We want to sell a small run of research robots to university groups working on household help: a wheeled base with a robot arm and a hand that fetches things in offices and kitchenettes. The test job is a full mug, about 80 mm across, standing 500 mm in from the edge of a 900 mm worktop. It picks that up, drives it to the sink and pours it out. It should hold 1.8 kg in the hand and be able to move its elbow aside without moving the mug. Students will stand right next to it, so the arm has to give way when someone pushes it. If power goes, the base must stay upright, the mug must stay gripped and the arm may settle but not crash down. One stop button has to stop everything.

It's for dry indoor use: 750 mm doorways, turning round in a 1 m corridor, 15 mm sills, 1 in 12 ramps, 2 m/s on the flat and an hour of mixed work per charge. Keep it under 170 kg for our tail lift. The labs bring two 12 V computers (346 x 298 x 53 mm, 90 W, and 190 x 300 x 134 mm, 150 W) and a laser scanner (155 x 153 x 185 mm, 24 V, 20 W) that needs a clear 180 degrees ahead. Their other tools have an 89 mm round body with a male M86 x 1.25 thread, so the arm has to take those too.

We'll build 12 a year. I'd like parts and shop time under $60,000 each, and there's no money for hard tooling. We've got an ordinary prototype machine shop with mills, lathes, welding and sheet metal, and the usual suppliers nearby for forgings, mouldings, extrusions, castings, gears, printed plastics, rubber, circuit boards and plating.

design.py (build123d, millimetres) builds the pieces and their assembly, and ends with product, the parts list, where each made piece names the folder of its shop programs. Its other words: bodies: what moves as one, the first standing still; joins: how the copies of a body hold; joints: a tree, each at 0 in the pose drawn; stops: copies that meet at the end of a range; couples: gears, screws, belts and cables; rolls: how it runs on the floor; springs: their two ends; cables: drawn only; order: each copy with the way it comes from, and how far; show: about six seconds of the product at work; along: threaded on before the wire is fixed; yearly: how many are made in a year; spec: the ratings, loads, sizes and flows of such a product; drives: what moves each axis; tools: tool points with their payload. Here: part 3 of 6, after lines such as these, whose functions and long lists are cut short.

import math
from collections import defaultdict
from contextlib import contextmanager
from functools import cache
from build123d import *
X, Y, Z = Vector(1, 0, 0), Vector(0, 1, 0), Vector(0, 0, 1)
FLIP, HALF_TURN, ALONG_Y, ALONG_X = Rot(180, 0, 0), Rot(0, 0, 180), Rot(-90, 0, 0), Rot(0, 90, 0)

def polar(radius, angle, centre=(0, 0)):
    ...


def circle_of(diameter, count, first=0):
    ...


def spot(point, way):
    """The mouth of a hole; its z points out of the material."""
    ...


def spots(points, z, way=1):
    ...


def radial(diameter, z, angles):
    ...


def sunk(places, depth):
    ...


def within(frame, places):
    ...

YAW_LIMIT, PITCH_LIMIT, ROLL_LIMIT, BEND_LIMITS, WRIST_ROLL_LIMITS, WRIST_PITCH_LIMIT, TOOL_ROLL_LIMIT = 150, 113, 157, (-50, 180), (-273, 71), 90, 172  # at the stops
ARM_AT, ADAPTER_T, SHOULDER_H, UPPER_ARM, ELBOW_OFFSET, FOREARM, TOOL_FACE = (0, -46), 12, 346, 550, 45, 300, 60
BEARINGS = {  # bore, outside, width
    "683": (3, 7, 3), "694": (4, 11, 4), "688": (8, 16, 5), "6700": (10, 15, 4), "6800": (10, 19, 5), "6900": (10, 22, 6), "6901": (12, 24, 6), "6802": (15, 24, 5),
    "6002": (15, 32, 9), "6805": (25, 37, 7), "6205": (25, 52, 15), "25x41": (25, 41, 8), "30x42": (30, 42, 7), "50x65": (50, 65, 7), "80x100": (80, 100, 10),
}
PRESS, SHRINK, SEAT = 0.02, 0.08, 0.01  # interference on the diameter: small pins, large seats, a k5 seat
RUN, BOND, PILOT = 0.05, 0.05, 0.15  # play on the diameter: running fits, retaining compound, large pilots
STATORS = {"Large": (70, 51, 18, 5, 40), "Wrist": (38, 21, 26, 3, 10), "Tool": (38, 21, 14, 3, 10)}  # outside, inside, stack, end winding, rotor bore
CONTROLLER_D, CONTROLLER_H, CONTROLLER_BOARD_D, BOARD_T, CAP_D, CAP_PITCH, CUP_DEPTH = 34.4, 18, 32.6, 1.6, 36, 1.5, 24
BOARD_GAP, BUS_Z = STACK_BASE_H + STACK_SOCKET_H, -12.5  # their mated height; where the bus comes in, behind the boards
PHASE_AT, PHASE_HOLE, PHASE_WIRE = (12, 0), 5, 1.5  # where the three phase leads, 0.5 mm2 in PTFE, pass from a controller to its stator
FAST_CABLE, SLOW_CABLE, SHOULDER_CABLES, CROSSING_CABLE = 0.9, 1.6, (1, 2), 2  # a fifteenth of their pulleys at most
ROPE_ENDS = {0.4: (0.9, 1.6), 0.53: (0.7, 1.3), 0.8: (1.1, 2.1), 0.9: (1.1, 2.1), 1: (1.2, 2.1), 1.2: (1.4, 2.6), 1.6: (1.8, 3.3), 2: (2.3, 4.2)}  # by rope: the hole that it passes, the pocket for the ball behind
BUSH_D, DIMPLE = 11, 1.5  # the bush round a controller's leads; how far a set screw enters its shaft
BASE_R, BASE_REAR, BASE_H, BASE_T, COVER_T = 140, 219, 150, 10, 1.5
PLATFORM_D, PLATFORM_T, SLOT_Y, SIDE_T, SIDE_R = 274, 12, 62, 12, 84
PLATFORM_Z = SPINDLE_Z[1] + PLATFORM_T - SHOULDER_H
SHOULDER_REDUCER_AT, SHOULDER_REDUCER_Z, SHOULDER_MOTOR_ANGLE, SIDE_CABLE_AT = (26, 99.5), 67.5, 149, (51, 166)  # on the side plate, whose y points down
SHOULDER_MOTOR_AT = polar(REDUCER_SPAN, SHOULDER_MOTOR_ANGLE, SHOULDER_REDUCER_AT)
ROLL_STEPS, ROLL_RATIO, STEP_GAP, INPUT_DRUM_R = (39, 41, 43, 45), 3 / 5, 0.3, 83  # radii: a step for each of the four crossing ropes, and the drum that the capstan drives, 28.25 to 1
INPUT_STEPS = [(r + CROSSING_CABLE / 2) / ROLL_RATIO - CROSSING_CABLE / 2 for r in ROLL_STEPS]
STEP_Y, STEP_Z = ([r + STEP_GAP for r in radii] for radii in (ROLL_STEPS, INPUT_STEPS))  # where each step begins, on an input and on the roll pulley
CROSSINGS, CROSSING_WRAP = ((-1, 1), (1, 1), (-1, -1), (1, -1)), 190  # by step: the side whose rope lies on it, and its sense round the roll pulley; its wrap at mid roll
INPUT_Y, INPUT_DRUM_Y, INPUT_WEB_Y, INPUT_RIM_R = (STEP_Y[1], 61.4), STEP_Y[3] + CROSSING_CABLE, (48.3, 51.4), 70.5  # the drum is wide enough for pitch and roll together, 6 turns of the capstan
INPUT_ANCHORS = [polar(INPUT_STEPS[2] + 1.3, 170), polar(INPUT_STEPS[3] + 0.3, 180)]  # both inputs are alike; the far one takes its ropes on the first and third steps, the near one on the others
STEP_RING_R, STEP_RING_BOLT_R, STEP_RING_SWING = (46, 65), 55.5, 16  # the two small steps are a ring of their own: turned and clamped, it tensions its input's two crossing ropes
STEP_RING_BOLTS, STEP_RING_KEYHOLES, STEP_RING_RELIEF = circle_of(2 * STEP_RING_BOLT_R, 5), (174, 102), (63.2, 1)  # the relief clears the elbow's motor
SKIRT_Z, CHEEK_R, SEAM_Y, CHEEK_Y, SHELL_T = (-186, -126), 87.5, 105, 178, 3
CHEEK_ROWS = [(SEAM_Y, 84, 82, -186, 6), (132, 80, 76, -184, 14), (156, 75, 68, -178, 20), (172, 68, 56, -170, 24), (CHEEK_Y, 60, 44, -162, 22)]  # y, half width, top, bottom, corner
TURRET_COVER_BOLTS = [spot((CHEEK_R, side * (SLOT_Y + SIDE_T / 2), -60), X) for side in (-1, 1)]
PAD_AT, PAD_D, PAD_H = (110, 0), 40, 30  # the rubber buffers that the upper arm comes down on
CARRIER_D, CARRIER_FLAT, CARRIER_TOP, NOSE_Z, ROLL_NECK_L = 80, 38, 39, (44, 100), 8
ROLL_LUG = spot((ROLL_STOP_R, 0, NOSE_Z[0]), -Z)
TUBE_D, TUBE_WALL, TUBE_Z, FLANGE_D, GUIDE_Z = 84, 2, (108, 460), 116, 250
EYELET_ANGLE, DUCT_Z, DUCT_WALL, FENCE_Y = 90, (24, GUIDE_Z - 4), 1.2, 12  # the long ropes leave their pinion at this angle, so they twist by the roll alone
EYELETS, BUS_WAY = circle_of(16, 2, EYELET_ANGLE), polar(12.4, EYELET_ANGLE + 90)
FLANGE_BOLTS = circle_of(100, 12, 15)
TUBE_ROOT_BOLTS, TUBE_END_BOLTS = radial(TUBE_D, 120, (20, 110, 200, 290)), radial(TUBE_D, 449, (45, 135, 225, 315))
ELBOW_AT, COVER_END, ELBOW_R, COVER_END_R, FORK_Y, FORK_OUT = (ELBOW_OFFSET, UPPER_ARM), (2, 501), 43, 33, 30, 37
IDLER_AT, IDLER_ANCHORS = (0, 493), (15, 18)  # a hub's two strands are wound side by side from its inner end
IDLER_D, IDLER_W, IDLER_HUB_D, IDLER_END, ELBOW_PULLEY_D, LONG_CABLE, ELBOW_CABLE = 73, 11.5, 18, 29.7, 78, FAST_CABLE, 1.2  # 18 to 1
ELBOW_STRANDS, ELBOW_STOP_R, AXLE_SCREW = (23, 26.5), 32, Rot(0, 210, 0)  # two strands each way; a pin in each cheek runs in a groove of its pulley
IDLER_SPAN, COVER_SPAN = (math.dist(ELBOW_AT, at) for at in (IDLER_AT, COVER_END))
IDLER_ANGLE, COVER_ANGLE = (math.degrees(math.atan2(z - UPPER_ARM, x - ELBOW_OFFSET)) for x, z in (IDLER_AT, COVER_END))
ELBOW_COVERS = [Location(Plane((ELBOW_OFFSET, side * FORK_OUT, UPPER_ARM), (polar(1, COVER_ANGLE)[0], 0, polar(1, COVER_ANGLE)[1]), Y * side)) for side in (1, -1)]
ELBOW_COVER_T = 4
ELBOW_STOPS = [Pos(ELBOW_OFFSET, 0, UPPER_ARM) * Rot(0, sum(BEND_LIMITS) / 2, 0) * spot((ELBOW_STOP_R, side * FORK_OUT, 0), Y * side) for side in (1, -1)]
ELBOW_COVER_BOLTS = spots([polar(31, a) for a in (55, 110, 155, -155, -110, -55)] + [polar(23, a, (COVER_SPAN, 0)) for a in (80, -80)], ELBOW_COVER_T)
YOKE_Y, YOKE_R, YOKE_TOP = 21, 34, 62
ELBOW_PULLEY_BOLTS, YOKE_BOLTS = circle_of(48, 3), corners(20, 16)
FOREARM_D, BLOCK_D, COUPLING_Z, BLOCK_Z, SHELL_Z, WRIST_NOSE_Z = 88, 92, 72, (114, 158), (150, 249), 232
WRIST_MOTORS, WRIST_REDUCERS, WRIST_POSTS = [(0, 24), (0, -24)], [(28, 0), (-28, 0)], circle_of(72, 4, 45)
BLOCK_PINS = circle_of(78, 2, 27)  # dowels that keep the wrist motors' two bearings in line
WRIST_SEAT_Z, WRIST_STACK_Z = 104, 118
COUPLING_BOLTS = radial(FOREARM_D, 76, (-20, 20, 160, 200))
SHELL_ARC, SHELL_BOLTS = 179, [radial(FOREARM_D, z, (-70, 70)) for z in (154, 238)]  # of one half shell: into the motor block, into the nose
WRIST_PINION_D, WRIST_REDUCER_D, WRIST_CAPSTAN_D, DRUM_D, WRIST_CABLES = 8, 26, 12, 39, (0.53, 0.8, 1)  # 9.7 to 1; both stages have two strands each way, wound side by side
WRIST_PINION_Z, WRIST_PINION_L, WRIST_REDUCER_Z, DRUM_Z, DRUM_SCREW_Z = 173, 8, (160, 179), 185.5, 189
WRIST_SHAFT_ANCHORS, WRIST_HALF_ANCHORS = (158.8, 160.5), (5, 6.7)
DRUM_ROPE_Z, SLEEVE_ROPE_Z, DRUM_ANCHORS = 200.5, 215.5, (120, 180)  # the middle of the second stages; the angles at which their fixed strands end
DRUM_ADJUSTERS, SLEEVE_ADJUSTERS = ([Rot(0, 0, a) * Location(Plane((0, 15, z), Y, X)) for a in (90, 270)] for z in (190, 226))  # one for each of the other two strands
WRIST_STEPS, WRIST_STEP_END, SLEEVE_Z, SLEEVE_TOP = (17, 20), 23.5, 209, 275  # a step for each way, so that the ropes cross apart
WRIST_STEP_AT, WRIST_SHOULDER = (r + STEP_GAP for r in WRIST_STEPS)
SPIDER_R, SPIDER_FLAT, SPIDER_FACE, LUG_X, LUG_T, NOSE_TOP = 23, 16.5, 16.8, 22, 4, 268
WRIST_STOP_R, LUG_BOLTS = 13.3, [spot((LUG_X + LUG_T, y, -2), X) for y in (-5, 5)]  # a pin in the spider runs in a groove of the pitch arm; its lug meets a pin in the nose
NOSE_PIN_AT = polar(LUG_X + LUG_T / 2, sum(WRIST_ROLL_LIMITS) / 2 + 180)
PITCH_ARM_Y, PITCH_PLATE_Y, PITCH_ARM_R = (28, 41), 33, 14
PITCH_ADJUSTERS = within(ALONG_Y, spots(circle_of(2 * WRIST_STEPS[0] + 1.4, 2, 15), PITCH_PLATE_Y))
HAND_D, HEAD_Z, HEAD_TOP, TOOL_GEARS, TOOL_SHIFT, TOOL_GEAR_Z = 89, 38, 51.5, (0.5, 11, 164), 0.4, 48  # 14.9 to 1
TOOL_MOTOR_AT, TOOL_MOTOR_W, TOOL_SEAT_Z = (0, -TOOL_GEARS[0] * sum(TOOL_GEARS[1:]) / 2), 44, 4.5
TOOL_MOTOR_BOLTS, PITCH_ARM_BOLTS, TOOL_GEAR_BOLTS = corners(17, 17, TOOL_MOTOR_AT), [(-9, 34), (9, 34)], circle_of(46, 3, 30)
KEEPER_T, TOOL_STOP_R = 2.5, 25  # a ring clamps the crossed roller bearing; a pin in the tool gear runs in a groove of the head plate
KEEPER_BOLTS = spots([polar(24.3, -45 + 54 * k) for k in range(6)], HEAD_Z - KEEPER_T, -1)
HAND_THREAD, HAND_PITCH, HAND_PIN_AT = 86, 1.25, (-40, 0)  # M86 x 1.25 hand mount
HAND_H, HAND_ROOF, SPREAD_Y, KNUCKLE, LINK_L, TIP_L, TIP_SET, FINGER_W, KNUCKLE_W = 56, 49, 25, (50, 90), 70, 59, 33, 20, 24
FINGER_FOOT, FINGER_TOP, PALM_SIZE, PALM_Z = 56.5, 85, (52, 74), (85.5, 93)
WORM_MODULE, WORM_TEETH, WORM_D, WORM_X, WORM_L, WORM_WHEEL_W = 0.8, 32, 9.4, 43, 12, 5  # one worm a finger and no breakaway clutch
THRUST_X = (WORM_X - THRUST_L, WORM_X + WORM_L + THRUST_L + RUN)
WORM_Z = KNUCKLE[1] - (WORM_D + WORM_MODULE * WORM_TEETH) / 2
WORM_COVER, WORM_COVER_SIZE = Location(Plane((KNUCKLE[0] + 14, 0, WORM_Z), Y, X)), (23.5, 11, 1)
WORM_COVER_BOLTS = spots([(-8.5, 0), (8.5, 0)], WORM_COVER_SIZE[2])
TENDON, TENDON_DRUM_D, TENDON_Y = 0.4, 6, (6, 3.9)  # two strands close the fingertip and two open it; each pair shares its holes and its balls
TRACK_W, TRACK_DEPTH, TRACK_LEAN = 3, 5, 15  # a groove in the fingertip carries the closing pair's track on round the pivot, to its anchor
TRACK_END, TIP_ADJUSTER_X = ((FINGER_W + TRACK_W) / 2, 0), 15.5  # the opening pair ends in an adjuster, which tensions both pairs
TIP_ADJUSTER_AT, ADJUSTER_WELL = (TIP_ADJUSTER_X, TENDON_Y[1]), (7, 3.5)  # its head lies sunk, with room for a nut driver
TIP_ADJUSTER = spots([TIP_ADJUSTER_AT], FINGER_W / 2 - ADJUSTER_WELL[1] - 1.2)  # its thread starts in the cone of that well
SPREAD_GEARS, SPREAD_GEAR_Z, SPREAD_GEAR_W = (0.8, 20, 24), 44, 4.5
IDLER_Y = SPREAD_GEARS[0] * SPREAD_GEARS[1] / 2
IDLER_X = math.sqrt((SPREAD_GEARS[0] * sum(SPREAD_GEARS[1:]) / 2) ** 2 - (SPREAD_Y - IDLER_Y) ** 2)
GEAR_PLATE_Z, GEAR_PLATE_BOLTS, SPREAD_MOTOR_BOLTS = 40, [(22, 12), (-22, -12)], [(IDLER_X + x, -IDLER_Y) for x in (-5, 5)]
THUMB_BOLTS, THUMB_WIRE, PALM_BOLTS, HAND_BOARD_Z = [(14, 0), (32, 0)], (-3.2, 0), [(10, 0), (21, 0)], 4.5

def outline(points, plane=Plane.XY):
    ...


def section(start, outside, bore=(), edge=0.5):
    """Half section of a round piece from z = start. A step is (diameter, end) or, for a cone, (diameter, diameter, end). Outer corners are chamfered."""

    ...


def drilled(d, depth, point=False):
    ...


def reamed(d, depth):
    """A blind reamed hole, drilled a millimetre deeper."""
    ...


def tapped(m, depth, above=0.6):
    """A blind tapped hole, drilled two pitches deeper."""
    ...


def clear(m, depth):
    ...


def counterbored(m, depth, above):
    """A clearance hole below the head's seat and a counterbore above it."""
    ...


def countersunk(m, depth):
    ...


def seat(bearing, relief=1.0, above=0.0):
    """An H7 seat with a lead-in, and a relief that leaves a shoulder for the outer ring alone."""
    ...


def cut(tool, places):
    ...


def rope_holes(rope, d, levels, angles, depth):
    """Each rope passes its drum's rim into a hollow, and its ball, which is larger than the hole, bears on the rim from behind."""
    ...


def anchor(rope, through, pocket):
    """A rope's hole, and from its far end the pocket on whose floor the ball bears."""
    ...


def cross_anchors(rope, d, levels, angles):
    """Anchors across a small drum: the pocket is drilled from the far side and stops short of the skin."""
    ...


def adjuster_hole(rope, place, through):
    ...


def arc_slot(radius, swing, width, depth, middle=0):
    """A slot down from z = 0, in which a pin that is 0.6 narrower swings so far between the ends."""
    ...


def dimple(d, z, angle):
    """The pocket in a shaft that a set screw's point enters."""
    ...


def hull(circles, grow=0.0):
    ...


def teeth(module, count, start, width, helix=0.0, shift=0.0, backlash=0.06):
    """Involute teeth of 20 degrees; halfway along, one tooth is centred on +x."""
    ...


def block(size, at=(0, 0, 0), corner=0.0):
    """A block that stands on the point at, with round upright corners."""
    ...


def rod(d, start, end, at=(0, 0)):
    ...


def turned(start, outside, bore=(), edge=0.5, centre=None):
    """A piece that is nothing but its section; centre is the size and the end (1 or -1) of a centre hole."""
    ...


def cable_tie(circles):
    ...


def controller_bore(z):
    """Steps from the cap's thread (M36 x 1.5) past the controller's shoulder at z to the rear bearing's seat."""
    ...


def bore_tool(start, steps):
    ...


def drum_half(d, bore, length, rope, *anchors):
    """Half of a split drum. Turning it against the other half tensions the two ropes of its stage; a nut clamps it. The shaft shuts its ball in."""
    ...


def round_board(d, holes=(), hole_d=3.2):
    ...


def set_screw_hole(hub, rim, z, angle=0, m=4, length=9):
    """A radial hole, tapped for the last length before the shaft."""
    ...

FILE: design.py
def make_input_pulley():
    (inner, outer), (web, web_out), rim = INPUT_Y, INPUT_WEB_Y, INPUT_RIM_R
    with BuildPart() as pulley:
        steps = [(2 * INPUT_STEPS[2], STEP_Y[3]), (2 * INPUT_STEPS[3], INPUT_DRUM_Y), (2 * INPUT_DRUM_R, outer)]
        revolve(section(inner, steps, [(42, inner + 7), (38, outer - 7), (42, outer)], 0.3), Axis.Z)
        for z, depth, r in ((outer, web_out - outer, rim), (inner, STEP_Y[2] - inner, INPUT_DRUM_R), (inner, web - inner, STEP_RING_R[1])):
            with BuildSketch(Plane.XY.offset(z)):
                Circle(r)
                Circle(26, mode=Mode.SUBTRACT)
            extrude(amount=depth, mode=Mode.SUBTRACT)
        cut(arc_slot(STEP_RING_BOLT_R, STEP_RING_SWING, 4.6, web_out - web), [Pos(0, 0, web_out) * Rot(0, 0, 72 * k) for k in range(len(STEP_RING_BOLTS))])
        cut(drilled(4.4, 4.6, True), spots([polar(rim - 2.5, 108)], web_out))  # the inner drive rope's ball
        rope_holes(SHOULDER_CABLES[1], 2 * INPUT_DRUM_R, (INPUT_DRUM_Y + 2, outer - 2), (108, 252), INPUT_DRUM_R - rim + 2)
        cut(anchor(CROSSING_CABLE, outer - STEP_Y[3], 9), spots(INPUT_ANCHORS, outer))
    return pulley.part


def make_step_ring():
    inner, web, (hole, ball), (relief_r, relief) = STEP_Y[0], INPUT_WEB_Y[0], ROPE_ENDS[CROSSING_CABLE], STEP_RING_RELIEF
    with BuildPart() as ring:
        steps = [(2 * INPUT_STEPS[0], STEP_Y[1]), (2 * INPUT_STEPS[1], STEP_Y[2] - 0.1), (2 * STEP_RING_R[1] - PILOT, web)]
        revolve(section(inner, steps, [(2 * relief_r, inner + relief), (2 * STEP_RING_R[0], web)], 0.3), Axis.Z)
        cut(drilled(4, web - inner), spots(STEP_RING_BOLTS, web))
        cut(drilled(6.2, web - inner), spots(circle_of(2 * STEP_RING_BOLT_R, 5, 50), web))  # for a lever
        for angle, floor in zip(STEP_RING_KEYHOLES, STEP_Y):  # a keyhole to each step, which the input pulley covers
            ball_at = polar(59, angle)
            extrude(Pos(0, 0, web) * hull([(at, hole / 2 + 0.15) for at in (ball_at, polar(20, angle - 45, ball_at))]), web - floor, -Z, mode=Mode.SUBTRACT)
            add(rod(ball + 0.4, STEP_Y[1], web, ball_at), mode=Mode.SUBTRACT)
    return ring.part


def make_roll_pulley():
    low, high = NOSE_Z
    with BuildPart() as pulley:
        steps = [(CARRIER_D, STEP_Z[1]), *((2 * r, end) for r, end in zip(ROLL_STEPS[1:], (*STEP_Z[2:], high - 9))), (108, high)]
        revolve(section(low, steps, [(65, low + 7), (62, high - 7), (65, high)], 0.3), Axis.Z)
        revolve(section(STEP_Z[1] - ROLL_NECK_L, [(CARRIER_D + 1, STEP_Z[1])], [(2 * ROLL_STEPS[0], STEP_Z[1])], 0), Axis.Z, mode=Mode.SUBTRACT)  # the first step is a neck
        cut(drilled(3, 9), spots(FLANGE_BOLTS, high))
        cut(tapped(4, 9), [ROLL_LUG])
        for r, z, (side, way) in zip(ROLL_STEPS, STEP_Z, CROSSINGS):  # the balls lie between the bearings
            rope_holes(CROSSING_CABLE, 2 * r, [z + 1.9], [90 * side + way * CROSSING_WRAP], r - 30)
    return pulley.part


def arch(y, half, top, bottom, corner=0):
    """A section of the shoulder's covers: a round top on straight sides."""
    with BuildSketch(Plane.XZ.offset(-y)) as shape:
        with BuildLine():
            side = [(half, top - half), (half, bottom), (-half, bottom), (-half, top - half)]
            FilletPolyline(*side, radius=corner) if corner else Polyline(*side)
            ThreePointArc(side[-1], (0, top), side[0])
        make_face()
    return shape.sketch.face()


def platform_room():
    return rod(PLATFORM_D + 0.6, PLATFORM_Z - 20, PLATFORM_Z + 0.3)


def make_turret_cover():
    low, high = SKIRT_Z
    half, top = CHEEK_ROWS[0][1:3]
    with BuildPart() as hood:
        extrude(arch(-SEAM_Y, CHEEK_R, CHEEK_R, low), 2 * SEAM_Y, Y)
        fillet([edge for edge in hood.edges() if abs(edge.center().Y) > SLOT_Y and edge.center().Z > low + 1], 2.5)
    with BuildPart() as cover:
        add(rod(2 * BASE_R, low, high))
        fillet(cover.edges().sort_by(Axis.Z)[-1], 4)
        add(block((2 * BASE_R, 2 * SEAM_Y, 100), (0, 0, low)), mode=Mode.INTERSECT)
        add(hood.part)
        add(block((2 * BASE_R, 2 * SLOT_Y, 300), (0, 0, high)), mode=Mode.SUBTRACT)
        add(rod(2 * BASE_R - 5.4, low, high - SHELL_T) & block((2 * BASE_R, 2 * (SEAM_Y - SHELL_T), 100), (0, 0, low)), mode=Mode.SUBTRACT)
        extrude(arch(SHELL_T - SEAM_Y, SIDE_R, SIDE_R + 0.2, low), 2 * (SEAM_Y - SHELL_T), Y, mode=Mode.SUBTRACT)
        extrude(arch(-SEAM_Y, half - SHELL_T, top - SHELL_T, low), 2 * SEAM_Y, Y, mode=Mode.SUBTRACT)  # leaves a lip for the cheek cover
        add(platform_room(), mode=Mode.SUBTRACT)
        split(bisect_by=Plane.YZ.offset(0.1))
        cut(drilled(PAD_D + 1, SHELL_T), spots([PAD_AT], high))
        cut(clear(3, 4), TURRET_COVER_BOLTS)
    return cover.part


def make_cheek_cover():
    y, half, top, low, _ = CHEEK_ROWS[0]
    inside = [(r[0] - SHELL_T * (r[0] > 170), r[1] - SHELL_T, r[2] - SHELL_T, r[3] + SHELL_T, r[4] - SHELL_T) for r in CHEEK_ROWS]
    with BuildPart() as cover:
        loft([arch(*row) for row in CHEEK_ROWS])
        loft([arch(r[0] + 2 * (k == 0), *r[1:]) for k, r in enumerate(inside)], mode=Mode.SUBTRACT)
        extrude(arch(y - 6, half - SHELL_T - 0.2, top - SHELL_T - 0.2, low + 6), 6.5, Y)  # neck
        extrude(arch(y - 6, half - 0.3, top - 0.3, low + 6), 6 - SHELL_T - 0.15, Y)  # flange, caught behind the turret cover's lip
        extrude(arch(y - 6, half - 2 * SHELL_T, top - 2 * SHELL_T, low + 4), 10, Y, mode=Mode.SUBTRACT)
        add(ALONG_Y * block((20, 60, 6 - SHELL_T + 0.5), (half, SHOULDER_REDUCER_AT[1], y - 6)), mode=Mode.SUBTRACT)  # a notch in both for the reducer pulley
        add(ALONG_Y * rod(43, CHEEK_Y - 2 * SHELL_T, CHEEK_Y - SHELL_T / 2, SHOULDER_MOTOR_AT), mode=Mode.SUBTRACT)  # a hollow for the motor's end
        add(platform_room(), mode=Mode.SUBTRACT)
    return cover.part


def make_arm_pad():
    return turned(-12, [(8, 0), (PAD_D, PAD_H)], edge=0)


# ---------------------------------------------------------------- pieces: upper arm and elbow


def make_arm_flange():
    face, tube = NOSE_Z[1], TUBE_Z[0]
    with BuildPart() as flange:
        revolve(section(face - 2, [(FLANGE_D, tube), (TUBE_D - 2 * TUBE_WALL - BOND, tube + 20)], [(108.03, face), (61, tube), (68, tube + 20)]), Axis.Z)
        cut(counterbored(3, 5, 3), spots(FLANGE_BOLTS, tube - 3))
        cut(drilled(3, 7), sunk(TUBE_ROOT_BOLTS, TUBE_WALL - 0.5))
    return flange.part


def make_upper_tube():
    with BuildPart() as tube:
        add(rod(TUBE_D, *TUBE_Z))
        add(rod(TUBE_D - 2 * TUBE_WALL, *TUBE_Z), mode=Mode.SUBTRACT)
        cut(clear(3, 4), TUBE_ROOT_BOLTS + TUBE_END_BOLTS)
    return tube.part


def make_cable_guide():
    d, top = TUBE_D - 2 * TUBE_WALL - 0.3, GUIDE_Z + 8
    with BuildPart() as guide:
        revolve(section(GUIDE_Z, [(d, top)], edge=1.5), Axis.Z)
        add(block((68, 1.5, TUBE_Z[1] - 26 - top), (0, FENCE_Y, top)))  # keeps the bus's slack off the ropes
        cut(drilled(16, 8), spots(circle_of(52, 4), top)[1::2])
        cut(drilled(5.2, 8), spots(EYELETS, top))
    return guide.part

def make_elbow_housing():
    base, half = TUBE_Z[1], TUBE_D / 2 - TUBE_WALL
    with BuildPart() as housing:
        with BuildSketch(Plane.XZ) as side:
            add(hull([(ELBOW_AT, ELBOW_R), ((20 - half, base + 35), 20), ((20 - half, base - 20), 20), ((10, base - 8), 10)]))
            with Locations((half / 2, base + 10)):
                Rectangle(half, 20)
            fillet(side.vertices().sort_by_distance((half, base + 14, 0))[0], 12)
            with Locations((0, base - 40)):
                Rectangle(200, 80, mode=Mode.SUBTRACT)
        extrude(amount=FORK_OUT, both=True)
        add(block((200, 2 * FORK_OUT + 0.02, 200), (100 - half - 0.01, 0, base), 6), mode=Mode.INTERSECT)
        add(rod(2 * half - BOND, base - 22, base))
        with BuildSketch(Plane.YZ):
            with Locations((0, base + 110)):
                RectangleRounded(2 * FORK_Y, 200, 8.5)
        extrude(amount=100, both=True, mode=Mode.SUBTRACT)
        add([rod(66, base - 22, base - 2), block((IDLER_D - 1, 40, 40), (IDLER_AT[0], 0, base - 22), 18)], mode=Mode.SUBTRACT)
        for (x, z), bearing in ((ELBOW_AT, "6805"), (IDLER_AT, "688")):
            add(Pos(x, 0, z) * ALONG_Y * rod(BEARINGS[bearing][1], -FORK_OUT, FORK_OUT), mode=Mode.SUBTRACT)
        cut(drilled(3, FORK_OUT - FORK_Y), [cover * p for cover in ELBOW_COVERS for p in sunk(ELBOW_COVER_BOLTS, ELBOW_COVER_T)])
        cut(drilled(4, FORK_OUT - FORK_Y), ELBOW_STOPS)
        cut(drilled(3, 8), sunk(TUBE_END_BOLTS, TUBE_WALL - 0.5))
    return housing.part


def make_elbow_cover():
    with BuildPart() as cover:
        extrude(hull([((0, 0), ELBOW_R - 2), ((COVER_SPAN, 0), COVER_END_R)]), ELBOW_COVER_T)
        chamfer(cover.edges().group_by(Axis.Z)[-1], 2.5)
        add(rod(33, 0, 1), mode=Mode.SUBTRACT)  # clears the axle's inner ring
        extrude(hull([(polar(IDLER_SPAN, side * (IDLER_ANGLE - COVER_ANGLE)), 6.5) for side in (-1, 1)]), 1, Z, mode=Mode.SUBTRACT)  # and the idler's, on either cheek
        cut(countersunk(3, ELBOW_COVER_T), ELBOW_COVER_BOLTS)
    return cover.part


def make_idler_shaft():
    return turned(-FORK_OUT, [(8, FORK_OUT)])


def make_idler_pulley():
    """One for each way; only one is bonded to the shaft, so that the motor's split pinion tensions the long ropes and the strands as one loop."""
    with BuildPart() as pulley:
        revolve(section(0.05, [(IDLER_D, IDLER_W), (IDLER_HUB_D, IDLER_END)], [(8 + RUN, IDLER_END)], 0.3), Axis.Z)
        cut(drilled(18, IDLER_W), spots(circle_of(IDLER_D - 27, 6, 45), IDLER_W))
        rope_holes(LONG_CABLE, IDLER_D, [IDLER_W - 2], [45], 6)
        cross_anchors(ELBOW_CABLE, IDLER_HUB_D, IDLER_ANCHORS, (90, 0))
    return pulley.part


def make_elbow_axle():
    return turned(-FORK_OUT, [(25, FORK_OUT)], [(19, FORK_OUT)], 0.8)


def make_elbow_pulley():
    with BuildPart() as pulley:
        revolve(section(YOKE_Y, [(ELBOW_PULLEY_D, FORK_Y - 1), (28.5, FORK_Y)], [(25.05, FORK_Y)]), Axis.Z)
        cut(countersunk(4, 8), spots(ELBOW_PULLEY_BOLTS, FORK_Y - 1))
        cut(arc_slot(ELBOW_STOP_R, BEND_LIMITS[1] - BEND_LIMITS[0], 4.6, 3), [Pos(0, 0, FORK_Y - 1)])
        cut(drilled(4.2, 8), spots([polar(ELBOW_STOP_R + 1, a) for a in (165, 195)], FORK_Y - 1))
        rope_holes(ELBOW_CABLE, ELBOW_PULLEY_D, ELBOW_STRANDS, (165, 195), 6)
    return pulley.part


def make_yoke():
    back, front = -ELBOW_OFFSET - 27, -ELBOW_OFFSET + 27
    with BuildPart() as yoke:
        with BuildSketch(Plane.XZ):
            with BuildLine():
                ThreePointArc(polar(YOKE_R, 85), (YOKE_R, 0), polar(YOKE_R, 185))
                ThreePointArc(polar(YOKE_R, 185), (-45, 28), (back, YOKE_TOP - 10))
                Polyline((back, YOKE_TOP - 10), (back, YOKE_TOP), (front, YOKE_TOP), (front, YOKE_TOP - 6))
                ThreePointArc((front, YOKE_TOP - 6), (-12, 41), polar(YOKE_R, 85))
            make_face()
        extrude(amount=YOKE_Y, both=True)
        add(ALONG_Y * bore_tool(-YOKE_Y, [(26.05, 25 + RUN, 0.5 - YOKE_Y), (25 + RUN, YOKE_Y - 0.5), (25 + RUN, 26.05, YOKE_Y)]), mode=Mode.SUBTRACT)
        cut(drilled(6, YOKE_R), [AXLE_SCREW * Pos(0, 0, YOKE_R)])
        with BuildSketch(Plane.YZ.offset(-YOKE_R - 2)):  # the wires' channel
            with Locations((0, 31)):
                RectangleRounded(22, 48, 5.5)
        extrude(amount=-50, mode=Mode.SUBTRACT)
        cut(drilled(14, 8), spots([(-ELBOW_OFFSET, 0)], YOKE_TOP))
        cut(drilled(14, 2 * YOKE_Y), within(ALONG_Y, spots(circle_of(47, 3, 60), YOKE_Y)))  # for lightness
        cut(tapped(4, 7.5), within(Pos(-ELBOW_OFFSET, 0), spots(YOKE_BOLTS, YOKE_TOP)))
        cut(tapped(4, 10), [ALONG_Y * turn * p for turn in (Pos(), FLIP) for p in spots(ELBOW_PULLEY_BOLTS, YOKE_Y)])
    return yoke.part


def make_forearm_flange():
    with BuildPart() as flange:
        revolve(section(YOKE_TOP, [(68, FOREARM_D, COUPLING_Z - 2), (FOREARM_D, COUPLING_Z), (FOREARM_D - 4 - PILOT, COUPLING_Z + 7.5)], [(14, YOKE_TOP + 6), (64, COUPLING_Z + 7.5)]), Axis.Z)
        cut(clear(4, 6), spots(YOKE_BOLTS, YOKE_TOP + 6))
        cut(tapped(3, 6), sunk(COUPLING_BOLTS, 2))
    return flange.part


# ---------------------------------------------------------------- pieces: wrist


def make_controller_housing():
    with BuildPart() as housing:
        revolve(section(COUPLING_Z, [(FOREARM_D, BLOCK_Z[0])], [(FOREARM_D - 4, WRIST_SEAT_Z - CUP_DEPTH), (7, BLOCK_Z[0])]), Axis.Z)
        cut(bore_tool(WRIST_SEAT_Z - CUP_DEPTH, controller_bore(WRIST_SEAT_Z) + [(16, BLOCK_Z[0])]), [Pos(*at) for at in WRIST_MOTORS])
        cut(drilled(PHASE_HOLE, 10), [Pos(*at) * spot((*PHASE_AT, BLOCK_Z[0]), Z) for at in WRIST_MOTORS])  # phase leads
        cut(drilled(24, BLOCK_Z[0] - COUPLING_Z), spots(WRIST_REDUCERS, BLOCK_Z[0]))  # for lightness
        cut(counterbored(4, 22, 12), spots(WRIST_POSTS, BLOCK_Z[0] - 22, -1))
        cut(reamed(3, 6), spots(BLOCK_PINS, BLOCK_Z[0]))
        cut(clear(3, 4), COUPLING_BOLTS)
    return housing.part


def make_motor_block():
    low, high = BLOCK_Z
    stack_top = WRIST_STACK_Z + STATORS["Wrist"][2]
    with BuildPart() as housing:
        revolve(section(low - 2, [(BLOCK_D, SHELL_Z[0]), (FOREARM_D - 4 - PILOT, high)], [(FOREARM_D + PILOT, low), (7, high - 6), (21, high - 5), (24, high)]), Axis.Z)
        cut(bore_tool(low, [(38 + BOND, stack_top), (35, stack_top + 4), (16, stack_top + 9), (13, high)]), [Pos(*at) for at in WRIST_MOTORS])
        cut(seat("694"), spots(WRIST_REDUCERS, high))
        cut(tapped(3, 5), sunk(SHELL_BOLTS[0] + within(HALF_TURN, SHELL_BOLTS[0]), 2))
        cut(drilled(26, 34), spots(WRIST_REDUCERS, low, -1))  # for lightness
        cut(tapped(4, 10), spots(WRIST_POSTS, high) + spots(WRIST_POSTS, low, -1))
        cut(reamed(3, 6), spots(BLOCK_PINS, low, -1))
    return housing.part


def make_wrist_motor_shaft():
    end = WRIST_PINION_Z + WRIST_PINION_L
    with BuildPart() as shaft:
        revolve(section(WRIST_SEAT_Z + 3.5, [(8, WRIST_SEAT_Z + 9.5), (10 - BOND, 148), (WRIST_PINION_D, WRIST_PINION_Z), (4, end + 4)], edge=0.3), Axis.Z)
        cross_anchors(WRIST_CABLES[0], WRIST_PINION_D, WRIST_SHAFT_ANCHORS, (90, 0))
    return shaft.part


def make_wrist_pinion_half():
    return drum_half(WRIST_PINION_D, 4 + RUN, WRIST_PINION_L, WRIST_CABLES[0], *WRIST_HALF_ANCHORS)


def make_wrist_reducer():
    (low, high), middle = WRIST_REDUCER_Z, (DRUM_ROPE_Z + SLEEVE_ROPE_Z) / 2
    with BuildPart() as reducer:
        revolve(section(BLOCK_Z[1] - 4, [(4, BLOCK_Z[1]), (6, low), (WRIST_REDUCER_D, high), (WRIST_CAPSTAN_D, WRIST_NOSE_Z - 1), (6, WRIST_NOSE_Z), (4, WRIST_NOSE_Z + 4)], edge=0.3), Axis.Z)
        cut(drilled(3.2, high - low), spots(circle_of(WRIST_REDUCER_D - 7, 2, 90), high))
        rope_holes(WRIST_CABLES[0], WRIST_REDUCER_D, (low + 1.5, low + 3, high - 3, high - 1.5), (90, 90, 270, 270), 3.5)
        cross_anchors(WRIST_CABLES[1], WRIST_CAPSTAN_D, [middle + 14.5 * k + way * 1.25 for k in (-1, 0, 1) for way in (-1, 1)], (90, 0) * 3)  # three pairs: the lower two for the drum, the upper two for the sleeve
    return reducer.part


def drum_ends(adjusters, face, way):
    """Two notches in a drum's side, from whose floors the adjusters' holes run along chords, and two fixed anchors in its face."""
    for place in adjusters:
        add(place * block((20, 7, DRUM_D), (6.6, 0, 0), 2.3), mode=Mode.SUBTRACT)
        adjuster_hole(WRIST_CABLES[1], place, DRUM_D / 2)
    cut(drilled(3.2, 5, True), spots([polar(15.5, a) for a in DRUM_ANCHORS], face, way))
    rope_holes(WRIST_CABLES[1], DRUM_D, [face - 2 * way] * 2, DRUM_ANCHORS, 4)


def make_wrist_drum():
    top = SLEEVE_Z - 1.5
    with BuildPart() as drum:
        revolve(section(BLOCK_Z[1], [(17.8, DRUM_Z), (DRUM_D, top), (17.8, SLEEVE_Z)], [(15.03, SLEEVE_Z)]), Axis.Z)
        set_screw_hole(15, DRUM_D, DRUM_SCREW_Z, 270)
        drum_ends(DRUM_ADJUSTERS, top, 1)
    return drum.part


def make_wrist_sleeve():
    with BuildPart() as sleeve:
        revolve(section(SLEEVE_Z, [(DRUM_D, WRIST_NOSE_Z + 1), (33, 245), (30, 252), (29.5 - BOND, SLEEVE_TOP)], [(24, SLEEVE_Z + 5), (21, SLEEVE_TOP - 5), (24, SLEEVE_TOP)]), Axis.Z)
        drum_ends(SLEEVE_ADJUSTERS, SLEEVE_Z, -1)
    return sleeve.part


def step_anchors(way):
    """In an input of the wrist's differential, each step's rope ends in a ball behind the rim; way is 1 above the pitch axis and -1 below."""
    cut(drilled(3.2, 8), spots([polar(13, a) for a in (240, 300)], FOREARM + way * WRIST_STEP_AT, -way))
    for r, z, angle in zip(WRIST_STEPS, (WRIST_STEP_AT, WRIST_SHOULDER), (240, 300)):
        rope_holes(WRIST_CABLES[2], 2 * r, [FOREARM + way * (z + 1.5)], [angle], r - 13)


def make_sleeve_pulley():
    small, large = WRIST_STEPS
    with BuildPart() as pulley:
        steps = [(33.5, FOREARM - WRIST_STEP_END), (2 * large, FOREARM - WRIST_SHOULDER), (2 * small, FOREARM - WRIST_STEP_AT)]
        revolve(section(252, steps, [(29.5, SLEEVE_TOP + 0.2), (20, FOREARM - WRIST_STEP_AT)], 0.3), Axis.Z)
        step_anchors(-1)
    return pulley.part


def make_inner_shaft():
    with BuildPart() as shaft:
        revolve(section(BLOCK_Z[1] - 5, [(15, FOREARM + WRIST_STEP_END)], [(7, FOREARM + WRIST_STEP_END)], 0), Axis.Z)
        with BuildSketch(Plane.YZ):  # the lead leaves here for the pitch axis, and stays free through the pitch's whole range
            with Locations((-8.2, FOREARM - 3.5)):
                RectangleRounded(20, 11, 2.3)
        extrude(amount=8, both=True, mode=Mode.SUBTRACT)
        dimple(15, DRUM_SCREW_Z, 270)
    return shaft.part


def make_top_pulley():
    small, large = WRIST_STEPS
    with BuildPart() as pulley:
        steps = [(17.8, FOREARM + WRIST_STEP_AT), (2 * small, FOREARM + WRIST_SHOULDER), (2 * large, FOREARM + WRIST_STEP_END)]
        revolve(section(FOREARM + SPIDER_FLAT, steps, [(15 + BOND, FOREARM + WRIST_STEP_END)], 0.3), Axis.Z)
        step_anchors(1)
    return pulley.part


def make_wrist_nose():
    with BuildPart() as nose:
        revolve(section(WRIST_NOSE_Z, [(FOREARM_D - 4 - PILOT, SHELL_Z[1]), (FOREARM_D - 4 - PILOT, 74, 254), (74, 54, NOSE_TOP)], [(42.5, 245), (42, 252), (38, NOSE_TOP)]), Axis.Z)
        cut(seat("694"), spots(WRIST_REDUCERS, WRIST_NOSE_Z, -1))
        cut(reamed(3, 5.5), spots([NOSE_PIN_AT], NOSE_TOP))
        cut(counterbored(4, 8, 25), spots(WRIST_POSTS, WRIST_NOSE_Z + 8))
        cut(tapped(3, 5), sunk(SHELL_BOLTS[1] + within(HALF_TURN, SHELL_BOLTS[1]), 2))
    return nose.part


def make_forearm_shell():
    """One of two halves, which come off sideways and lay the wrist's ropes open."""
    with BuildPart() as shell:
        revolve(Rot(0, 0, -SHELL_ARC / 2) * section(SHELL_Z[0], [(FOREARM_D, SHELL_Z[1])], [(FOREARM_D - 4, SHELL_Z[1])], 0), Axis.Z, SHELL_ARC)
        cut(clear(3, 4), sum(SHELL_BOLTS, []))
    return shell.part


def make_forearm_tape():
    low, high = BLOCK_Z[0] - 2, SHELL_Z[0]
    with BuildPart() as tape:
        revolve(section(80, [(FOREARM_D + 1.2, low - 0.6), (BLOCK_D + 1.2, high + 0.6), (FOREARM_D + 1.2, 191)], [(FOREARM_D, low), (BLOCK_D, high), (FOREARM_D, 191)], 0), Axis.Z, 75)
    return tape.part


def make_wrist_guard():
    with BuildPart() as guard:
        add(block((46, 70, 50), (-48, 0, 192), 4))
        add(rod(FOREARM_D + 0.3, 190, 245), mode=Mode.SUBTRACT)
        with BuildSketch(Plane.XZ.offset(-35)):
            with Locations((-56, 217)):
                RectangleRounded(22, 40, 3)
        extrude(amount=70, mode=Mode.SUBTRACT)
    return guard.part


def make_guard_tie():
    return cable_tie([((0, 0), FOREARM_D / 2 + 0.02), ((-45, 35), 0.05), ((-45, -35), 0.05)])


def make_guard_foam():
    with BuildPart() as foam:
        add(block((21.8, 39.8, 68), (0, 0, -34), 3))
    return foam.part


def make_spider():
    """Its z is the pitch axis. The lead to the head runs through the hollow trunnion."""
    with BuildPart() as spider:
        steps = [(10, -15.5), (12.5, -15), (2 * SPIDER_R, SPIDER_FACE), (12.5, WRIST_STEP_AT), (10, WRIST_STEP_AT + 5)]
        revolve(section(-20.5, steps), Axis.Z)
        add([block((2 * SPIDER_R, 10, 50), (0, side * (SPIDER_FLAT + 5), -25)) for side in (-1, 1)] + [block((10, 2 * SPIDER_R, 50), (LUG_X + 5, 0, -25))], mode=Mode.SUBTRACT)
        cut(bore_tool(-SPIDER_FLAT, [(24, 5 - SPIDER_FLAT), (21, SPIDER_FLAT - 5), (24, SPIDER_FLAT)]), [ALONG_Y])
        cut(drilled(5.5, 12), spots([(0, 0)], -20.5, -1))
        cut(reamed(4, 6.7), spots([(WRIST_STOP_R, 0)], SPIDER_FACE))
        cut(tapped(3, 7), within(ALONG_Y.inverse(), sunk(LUG_BOLTS, LUG_T)))
    return spider.part


def make_roll_lug():
    tip, end = (LUG_X + LUG_T / 2) * math.sin(math.radians(180 - (WRIST_ROLL_LIMITS[1] - WRIST_ROLL_LIMITS[0]) / 2)) - 1.5, NOSE_TOP - FOREARM + 0.3
    half = [(tip, end), (tip, end + 3), (10, -8), (10, 4)]
    with BuildPart() as lug:
        extrude(outline(half + [(-y, z) for y, z in half[::-1]], Plane.YZ.offset(LUG_X)), LUG_T, X)
        cut(countersunk(3, LUG_T), LUG_BOLTS)
    return lug.part


def make_pitch_arm():
    (near, far), (small, large) = PITCH_ARM_Y, WRIST_STEPS
    with BuildPart() as arm:
        with BuildSketch(Plane.XZ.offset(-near)):
            Circle(PITCH_ARM_R)
            Rectangle(2 * PITCH_ARM_R, HEAD_Z, align=(Align.CENTER, Align.MIN))
        extrude(amount=near - far)
        add(ALONG_Y * bore_tool(WRIST_STEP_AT, [(2 * small, WRIST_SHOULDER), (2 * large, WRIST_STEP_END), (2 * large + 6, PITCH_PLATE_Y)]))  # the differential's output pulley
        with BuildSketch(Plane.XZ.offset(-near)) as root:
            Circle(large + 3)
            Rectangle(2 * PITCH_ARM_R, HEAD_Z, align=(Align.CENTER, Align.MIN))
            fillet([v for v in root.vertices() if 1 < v.Y < HEAD_Z - 1], 6)
        extrude(amount=near - PITCH_PLATE_Y)
        cut(seat("6800"), [spot((0, WRIST_STEP_AT, 0), -Y)])
        cut(arc_slot(WRIST_STOP_R, 2 * WRIST_PITCH_LIMIT, 4.6, 3), [ALONG_Y * Pos(0, 0, WRIST_STEP_AT) * FLIP])
        cut(tapped(4, 9), spots(PITCH_ARM_BOLTS, HEAD_Z))
        for place in PITCH_ADJUSTERS:  # one for each input's pair of ropes
            adjuster_hole(WRIST_CABLES[2], place, PITCH_PLATE_Y - WRIST_SHOULDER)
        cut(anchor(WRIST_CABLES[2], PITCH_PLATE_Y - WRIST_STEP_END, 5), within(ALONG_Y, spots(circle_of(2 * large + 1.4, 2, -20), PITCH_PLATE_Y)))
    return arm.part


def make_tool_motor_housing():
    low = TOOL_SEAT_Z - CUP_DEPTH
    with BuildPart() as housing:
        add(block((TOOL_MOTOR_W, TOOL_MOTOR_W, HEAD_Z - low), (*TOOL_MOTOR_AT, low), 6))
        add(ALONG_Y * rod(26, -23, -15.5))
        cut(bore_tool(low, controller_bore(TOOL_SEAT_Z) + [(35, 19), (38 + BOND, HEAD_Z)]), [Pos(*TOOL_MOTOR_AT)])
        cut(seat("6800"), [spot((0, -15.5, 0), Y)])
        cut(tapped(3, 9), spots(TOOL_MOTOR_BOLTS, HEAD_Z))
        cut(drilled(BUSH_D, 7), within(Pos(*TOOL_MOTOR_AT), radial(TOOL_MOTOR_W, TOOL_SEAT_Z + BUS_Z, [0])))
        cut(drilled(5.5, 7), [spot((0, -21.5, 0), Y)])  # the lead from the spider
        cut(drilled(PHASE_HOLE, 9), within(Pos(*TOOL_MOTOR_AT), spots([PHASE_AT], TOOL_SEAT_Z + 9.5)))  # phase leads
    return housing.part


def make_tool_motor_shaft():
    return turned(TOOL_SEAT_Z + 3.5, [(8, TOOL_SEAT_Z + 9.5), (10 - BOND, HEAD_Z), (8, 44), (5, TOOL_GEAR_Z), (3 - BOND, HEAD_TOP)], edge=0.3)


def make_head_plate():
    with BuildPart() as plate:
        with BuildSketch(Plane.XY.offset(HEAD_Z)) as plan:
            Circle(HAND_D / 2)
            with Locations(TOOL_MOTOR_AT):
                RectangleRounded(TOOL_MOTOR_W, TOOL_MOTOR_W, 6)
            fillet([v for v in plan.vertices() if abs(abs(v.X) - TOOL_MOTOR_W / 2) < 0.01 and -45 < v.Y < -30], 8.5)
        extrude(amount=HEAD_TOP - HEAD_Z)
        add([rod(HAND_D - 4, TOOL_GEAR_Z - 0.5, HEAD_TOP), rod(13, HEAD_Z, HEAD_TOP, TOOL_MOTOR_AT)], mode=Mode.SUBTRACT)
        cut(seat("25x41", 2), spots([(0, 0)], HEAD_Z, -1))
        cut(seat("688"), spots([TOOL_MOTOR_AT], HEAD_Z, -1))
        cut(counterbored(3, 6, 8), spots(TOOL_MOTOR_BOLTS, HEAD_Z + 6))
        cut(counterbored(4, 5, 8), spots(PITCH_ARM_BOLTS, HEAD_Z + 5))
        cut(tapped(2.5, 4.5), sunk(KEEPER_BOLTS, KEEPER_T))
        cut(arc_slot(TOOL_STOP_R, 2 * TOOL_ROLL_LIMIT, 3.6, 2.5, 90), [Pos(0, 0, TOOL_GEAR_Z - 0.5)])
    return plate.part


def make_bearing_keeper():
    with BuildPart() as keeper:
        add(rod(55.6, HEAD_Z - KEEPER_T, HEAD_Z))
        Hole(18)
        split(bisect_by=Plane.XZ.offset(-TOOL_MOTOR_AT[1] - TOOL_MOTOR_W / 2 - 0.3), keep=Keep.BOTTOM)
        cut(countersunk(2.5, KEEPER_T), KEEPER_BOLTS)
    return keeper.part


def make_tool_pinion():
    with BuildPart() as pinion:
        add(teeth(TOOL_GEARS[0], TOOL_GEARS[1], TOOL_GEAR_Z, HEAD_TOP - TOOL_GEAR_Z, shift=TOOL_SHIFT))
        Hole(1.5, HEAD_TOP)
    return pinion.part


def make_tool_gear():
    with BuildPart() as gear:
        add(teeth(TOOL_GEARS[0], TOOL_GEARS[2], TOOL_GEAR_Z, HEAD_TOP - TOOL_GEAR_Z, shift=-TOOL_SHIFT))
        add(rod(56, HEAD_TOP, TOOL_FACE - 6))
        cut(drilled(3, 6), spots([(0, TOOL_STOP_R)], TOOL_FACE - 6))  # the stop pin
        Hole(16)
        cut(drilled(4, 6), spots(TOOL_GEAR_BOLTS, TOOL_FACE - 6))
    return gear.part


def make_tool_plate():
    with BuildPart() as plate:
        revolve(section(HEAD_Z - 4, [(25, HEAD_Z + 8), (29.5, TOOL_GEAR_Z), (31.97, TOOL_FACE - 6), (84, TOOL_FACE)], [(17, TOOL_FACE)]), Axis.Z)
        cut(countersunk(4, 6), spots(TOOL_GEAR_BOLTS, TOOL_FACE))
        cut(drilled(2.1, 4, True), spots([HAND_PIN_AT], TOOL_FACE))  # for the hand's pin; tools without one seat here too
    return plate.part


def make_lock_ring():
    return turned(TOOL_FACE - 8, [(HAND_D + 1, TOOL_FACE + 6.5)], [(81, TOOL_FACE - 6), (HAND_THREAD - HAND_PITCH, TOOL_FACE - 2.5), (HAND_THREAD, TOOL_FACE + 6.5)], 0.3)


# ---------------------------------------------------------------- pieces: hand


def make_hand_housing():
    with BuildPart() as housing:
        revolve(section(0, [(HAND_THREAD, 5), (84, 7.5), (HAND_D, HAND_H)], [(76, HAND_ROOF), (0, HAND_H)]), Axis.Z)
        cut(seat("6800", 2), spots([(0, SPREAD_Y), (0, -SPREAD_Y)], HAND_H))
        cut(clear(3, 7), within(HALF_TURN, spots(THUMB_BOLTS, HAND_H)))
        cut(drilled(4.5, 7), spots([THUMB_WIRE], HAND_H))
        cut(drilled(3, 7), spots(GEAR_PLATE_BOLTS, HAND_H))
        cut(drilled(2, 4, True), spots([HAND_PIN_AT], 0, -1))
    return housing.part


def make_gear_plate():
    top = GEAR_PLATE_Z + 3
    with BuildPart() as plate:
        extrude(Pos(0, 0, GEAR_PLATE_Z) * hull([(GEAR_PLATE_BOLTS[0], 6), ((IDLER_X, IDLER_Y), 9), (GEAR_PLATE_BOLTS[1], 6), ((IDLER_X, -IDLER_Y), 10)]), 3)
        add([rod(8, top, HAND_ROOF, at) for at in GEAR_PLATE_BOLTS])
        add([rod(7, top, SPREAD_GEAR_Z - 0.1, (IDLER_X, IDLER_Y)), rod(4 - RUN, top, HAND_ROOF - 0.2, (IDLER_X, IDLER_Y))])
        cut(clear(3, 9), spots(GEAR_PLATE_BOLTS, HAND_ROOF))
        cut(drilled(4.5, 3), spots([(IDLER_X, -IDLER_Y), THUMB_WIRE], top))
        cut(countersunk(2, 3), spots(SPREAD_MOTOR_BOLTS, top))
    return plate.part


def make_hand_board():
    return round_board(72, GEAR_PLATE_BOLTS)


def make_hand_motor():
    with BuildPart() as motor:
        revolve(section(-30, [(16, 0)], [(0, -8), (3.1, 0)], 0.3), Axis.Z)
        cut(drilled(2, 4), spots([(-5, 0), (5, 0)], 0))
    return motor.part


def make_hand_motor_shaft(length):
    return turned(-7.9, [(3, length)], edge=0.3)


def make_finger_motor_shaft():
    with BuildPart() as shaft:
        add(make_hand_motor_shaft(27))
        add(block((4, 0.6, 1), (0, 0, 26.2)), mode=Mode.SUBTRACT)  # a screwdriver frees a caught finger
    return shaft.part


def spur(count, bore, boss=0):
    with BuildPart() as gear:
        add(teeth(SPREAD_GEARS[0], count, SPREAD_GEAR_Z, SPREAD_GEAR_W))
        if boss:
            add(rod(boss, SPREAD_GEAR_Z + SPREAD_GEAR_W, HAND_H - 5))
        Hole(bore / 2, HAND_H)
    return gear.part


def make_spread_pinion():
    return spur(SPREAD_GEARS[1], 3 + BOND)


def make_spread_idler():
    return spur(SPREAD_GEARS[1], 4)


def make_spread_gear():
    return spur(SPREAD_GEARS[2], 10, 12.5)


def make_spread_shaft():
    return turned(SPREAD_GEAR_Z, [(10 - BOND, HAND_H - 5), (10, HAND_H), (12.5, FINGER_FOOT), (10 - BOND, FINGER_FOOT + 7)], [(5, FINGER_FOOT + 7)], 0.3)


def make_finger_base():
    x, z = KNUCKLE
    half, ear = KNUCKLE_W / 2, 14
    with BuildPart() as base:
        with BuildSketch(Plane.XZ) as side:
            with BuildLine():
                Polyline((x - ear, z), (x - ear, FINGER_TOP), (-half, FINGER_TOP), (-half, FINGER_FOOT), (x + ear, FINGER_FOOT), (x + ear, z))
                ThreePointArc((x + ear, z), (x, z + ear), (x - ear, z))
            make_face()
            fillet(side.vertices().sort_by_distance((x + ear, FINGER_FOOT, 0))[0], 9)
            fillet(side.vertices().sort_by_distance((x - ear, FINGER_TOP, 0))[0], 4.5)
        extrude(amount=half, both=True)
        add(block((200, KNUCKLE_W + 0.002, 120), (100 - half - 0.001, 0, 0), half), mode=Mode.INTERSECT)
        add(block((THRUST_X[1] - THRUST_X[0], 14, 50), (sum(THRUST_X) / 2, 0, WORM_Z - 6.5), 4.2), mode=Mode.SUBTRACT)  # the worm's pocket
        add([block((20, 14, 30), (x - 3, 0, z - 10.5), 4.2), block((30, 14, 30), (x + 5, 0, z - 10.5)), block((30, 14, 30), (x - 10, 0, FINGER_TOP))], mode=Mode.SUBTRACT)
        cut(bore_tool(-half, [(16.05, x - ear), (3.5, x + ear - 4.5), (5.6, x + ear - 4), (7, x + ear)]), [Pos(0, 0, WORM_Z) * ALONG_X])
        cut(drilled(10, 12), spots([(0, 0)], FINGER_FOOT, -1))
        cut(drilled(4.05, 8), spots([(0, 0)], FINGER_TOP))
        cut(drilled(6, 6), [spot((x, half, z), Y)])
        cut(drilled(4, 6), [spot((x, -half, z), -Y)])
        cut(tapped(3, 5), spots(THUMB_BOLTS, FINGER_FOOT, -1))
        cut(tapped(2, 4), within(WORM_COVER, sunk(WORM_COVER_BOLTS, WORM_COVER_SIZE[2])))
        cut(drilled(3, 7), spots(PALM_BOLTS, FINGER_TOP) + [spot((26, half, WORM_Z), Y)])
    return base.part


def make_worm():
    lead, tip, root, slope = math.pi * WORM_MODULE, WORM_D / 2 + WORM_MODULE, WORM_D / 2 - 1.25 * WORM_MODULE, math.tan(math.radians(20))
    width = lambda r: lead / 4 + 0.03 + (r - WORM_D / 2) * slope
    groove = outline([(root, -width(root)), (tip + 0.1, -width(tip + 0.1)), (tip + 0.1, width(tip + 0.1)), (root, width(root))], Plane.XZ)
    turn = Solid.sweep(groove, Wire([Edge.make_helix(lead, lead, WORM_D / 2)]), is_frenet=True)
    with BuildPart() as worm:
        add(Rot(0, 0, 77) * rod(2 * tip, 0, WORM_L))
        for k in range(-1, math.ceil(WORM_L / lead) + 1):
            add(Pos(0, 0, k * lead) * turn, mode=Mode.SUBTRACT)
        Hole(1.5 + BOND / 2)
    return worm.part


def make_worm_cover():
    with BuildPart() as cover:
        add(block(WORM_COVER_SIZE, corner=2))
        cut(clear(2, WORM_COVER_SIZE[2]), WORM_COVER_BOLTS)
        cut(drilled(3.5, WORM_COVER_SIZE[2]), spots([(0, 0)], WORM_COVER_SIZE[2]))  # for a screwdriver
    return cover.part


def make_worm_wheel():
    with BuildPart() as wheel:
        add(teeth(WORM_MODULE, WORM_TEETH, -WORM_WHEEL_W / 2, WORM_WHEEL_W, math.degrees(math.atan(WORM_MODULE / WORM_D)), backlash=0.14))
        add(rod(10 - BOND, -6.8, -2.5))
        Hole(2.025)
        cut(drilled(2, 5), spots([(7.5, 0)], 2.5))
    return wheel.part


def make_knuckle_pin():
    with BuildPart() as pin:
        revolve(section(-KNUCKLE_W / 2, [(4, 2.6), (TENDON_DRUM_D, 7), (TENDON_DRUM_D + PRESS, KNUCKLE_W / 2)], edge=0.3), Axis.Z)
        cross_anchors(TENDON, TENDON_DRUM_D, TENDON_Y, (100, 120))
    return pin.part


def make_finger_link():
    half = FINGER_W / 2
    with BuildPart() as link:
        with BuildSketch(Plane.XZ):
            with Locations((LINK_L / 2, 0)):
                SlotCenterToCenter(LINK_L, FINGER_W)
        extrude(amount=half, both=True)
        for x0, x1, y0, y1 in ((-12, 16, -12, -6.8), (-12, 16, -2.5, 12), (LINK_L - 11, LINK_L + 12, -12, -5), (LINK_L - 11, LINK_L + 12, 2.4, 12)):
            add(block((x1 - x0, y1 - y0, 30), ((x0 + x1) / 2, (y0 + y1) / 2, -15)), mode=Mode.SUBTRACT)
        add(block((LINK_L, 4.6, FINGER_W), (LINK_L / 2, 4.7, -half - 1)), mode=Mode.SUBTRACT)  # the tendon's channel
        add([ALONG_Y * rod(d, -half, half, (x, 0)) for d, x in ((10, 0), (2, 7.5), (4.05, LINK_L))], mode=Mode.SUBTRACT)
    return link.part

def make_fingertip():
    half = FINGER_W / 2
    with BuildPart() as tip:
        extrude(Plane.XZ * hull([((0, 0), half), ((TIP_L - 6, half - 6), 6)]), half, both=True)
        add(block((23, 7.6, 30), (0, -1.3, -15)), mode=Mode.SUBTRACT)
        add(ALONG_Y * rod(4, -half, half), mode=Mode.SUBTRACT)
        with BuildSketch(Plane.XZ.offset(-half)):  # the closing pair's groove
            with BuildLine():
                corner = polar(TRACK_W / 2, TRACK_LEAN, TRACK_END)
                ThreePointArc((0, half), polar(half, 45), (half, 0))
                ThreePointArc((half, 0), polar(TRACK_W / 2, -90, TRACK_END), corner)
                Polyline(corner, polar(half + 1, 90 + TRACK_LEAN, corner), (0, half + 1), (0, half))
            make_face()
        extrude(amount=TRACK_DEPTH, mode=Mode.SUBTRACT)
        cut(anchor(TENDON, half, 4), spots([(TRACK_END[0], TENDON_Y[0])], -half, -1))
        cut(drilled(*ADJUSTER_WELL, True), spots([TIP_ADJUSTER_AT], half))
        adjuster_hole(TENDON, *TIP_ADJUSTER, FINGER_W)
    return tip.part


def make_finger_pad():
    with BuildPart() as pad:
        add(block((34, FINGER_W - 2, 2), corner=3))
    return pad.part


def make_palm():
    low, high = PALM_Z
    with BuildPart() as palm:
        add(block((*PALM_SIZE, high - low), (0, 0, low), 10))
        chamfer(palm.edges().group_by(Axis.Z)[-1], 1.5)
        add(block((30, KNUCKLE_W - 2, 1), (-11, 0, low - 1), 2))
        cut(countersunk(3, 8.5), within(HALF_TURN, spots(PALM_BOLTS, high)))
        cut(drilled(4, high - low), spots([(0, SPREAD_Y), (0, -SPREAD_Y)], high))
    return palm.part


def make_palm_pad():
    with BuildPart() as pad:
        add(block((PALM_SIZE[0] - 4, PALM_SIZE[1] - 4, 2), corner=8))
    return pad.part


# ---------------------------------------------------------------- putting it together

# Glue in a round metal seat is retaining compound. Screws and nuts go in with thread locker.
# A rope comes with one ball swaged on. It is threaded through its two anchors, and the second ball is crimped on behind the hole.
# Two strands that pull together are crimped side by side under equal pull, so that they share the load.
PLACES, BODY = defaultdict(list), {}
JOINS, JOINTS, STOPS, COUPLES, DRIVES, CABLES, STEPS = [], [], [], [], [], [], [[]]


def point(frame, p=(0, 0, 0)):
    return [round(v, 3) for v in (frame * Pos(*p)).position]


def heading(frame, way=Z):
    return [round(v, 6) for v in (frame * Pos(*way)).position - frame.position]


def place_of(copy):
    piece, _, number = copy.rpartition("-")
    return PLACES[piece][int(number) - 1]


def fit(piece, body, place=Pos()):
    """A new copy of the piece, on that body."""
    PLACES[piece].append(place)
    BODY[copy := f"{piece}-{len(PLACES[piece])}"] = body
    return copy


def put(copies, frame, way=Z, travel=60):
    STEPS[-1].append({"put": [copies] if isinstance(copies, str) else copies, "from": heading(frame, way), "travel": travel})


def mount(piece, body, place=Pos(), way=Z, travel=60, on=None, by="press"):
    """Fits a copy and puts it in from way, which is given in its own axes."""
    put(copy := fit(piece, body, place), place, way, travel)
    if on:
        JOINS.append([copy, on, by])
    return copy


@contextmanager
def aside(name, frame, way=Z, travel=100):
    """What is put inside is built aside and then goes in as one."""
    STEPS.append([])
    yield
    steps = STEPS.pop()
    STEPS[-1].append({"group": name, "steps": steps})
    put("@" + name, frame, way, travel)


def screws(kind, m, length, body, frame, places):
    made = []
    for place in within(frame, places):
        copy, way, last = fit(f"{kind} screw M{m}x{length}", body, place), heading(place), STEPS[-1][-1]
        made.append(copy)
        if last.get("from") == way and last["put"][0].rpartition("-")[0] == copy.rpartition("-")[0]:
            last["put"].append(copy)
        else:
            put(copy, place, Z, length + 6)
    return made


def bearing(size, frame, z, housing, shaft, way=Z, at=(0, 0), travel=60):
    """Its rings are transition fits (j5, J7), drawn at their nominal size and listed as pressed, simplified. Shoulders hold each pair along the axis."""
    place = frame * Pos(*at, z)
    rings = [fit(f"Bearing {size} {ring} ring", BODY[host], place) for ring, host in (("outer", housing), ("inner", shaft))]
    JOINS.extend([ring, host, "press"] for ring, host in zip(rings, (housing, shaft)))
    put(rings, frame, way, travel)


def bush(d, length, host, place, way=Z):
    """Lines a hole that leads pass through."""
    mount(f"Cable bush {d}x{length}", BODY[host], place, way, length + 4, on=host)


def tie(piece, body, place, *round_what):
    STEPS[-1].append({"put": [copy := fit(piece, body, place)], "in_place": "tied"})
    JOINS.extend([copy, other, "tie"] for other in round_what)


def hinge(name, on, frame, at=(0, 0, 0), axis=Z, limits=None, pose=0, **more):
    """The body of that name turns on another; limits are counted from the controller's zero."""
    JOINTS.append({"name": name, "type": "hinge", "on": on, "moves": name, "at": point(frame, at), "axis": heading(frame, axis), **more})
    if limits:
        JOINTS[-1]["range"] = [v - pose for v in limits]


def stops(joint, low, high):
    """The pairs of copies that meet at the two ends of a joint's range."""
    ends = next(entry["range"] for entry in JOINTS if entry["name"] == joint)
    STOPS.extend({"joint": joint, "at": at, "between": list(pair)} for at, pair in zip(ends, (low, high)))


def drive(joint, motor, rated, peak, speed, **more):
    DRIVES.append({"joint": joint, "by": motor, "rated": round(rated, 2), "peak": peak, "speed": speed, "brake": False, **more})


def geared(follower, driver, ratio, joint=None):
    COUPLES.append({"follows": BODY[follower], "drive": joint or BODY[driver], "ratio": ratio, "between": [follower, driver]})


def wind(cable, body, frame, small, large, levels, pinion, pulley, joint=None):
    """The cables of one stage, from the pinion at small to the pulley at large."""
    turn = Rot(0, 0, math.degrees(math.atan2(large[1] - small[1], large[0] - small[0])))
    for k, z in enumerate(levels):
        STEPS[-1].append({"put": [copy := fit(cable, body, frame * Pos(*small, z) * turn)], "in_place": "wound"})
        pair = [wheel if isinstance(wheel, str) else wheel[k] for wheel in (pinion, pulley)]
        COUPLES.append({"follows": BODY[pair[0]], "drive": joint or BODY[pair[1]], "between": pair, "belt": copy})


def lead(d, finish, *runs):
    """A cable through runs of points, each run (body, frame, points)."""
    marks = [(body, Vector(point(frame, p))) for body, frame, points in runs for p in points]
    legs = [(b - a).normalized() for (_, a), (_, b) in zip(marks, marks[1:])]
    ways = [(a + b).normalized() for a, b in zip(legs[:1] + legs, legs + legs[-1:])]
    CABLES.append({"d": d, "finish": finish, "through": [[body, list(p), [round(v, 4) for v in way]] for (body, p), way in zip(marks, ways)]})
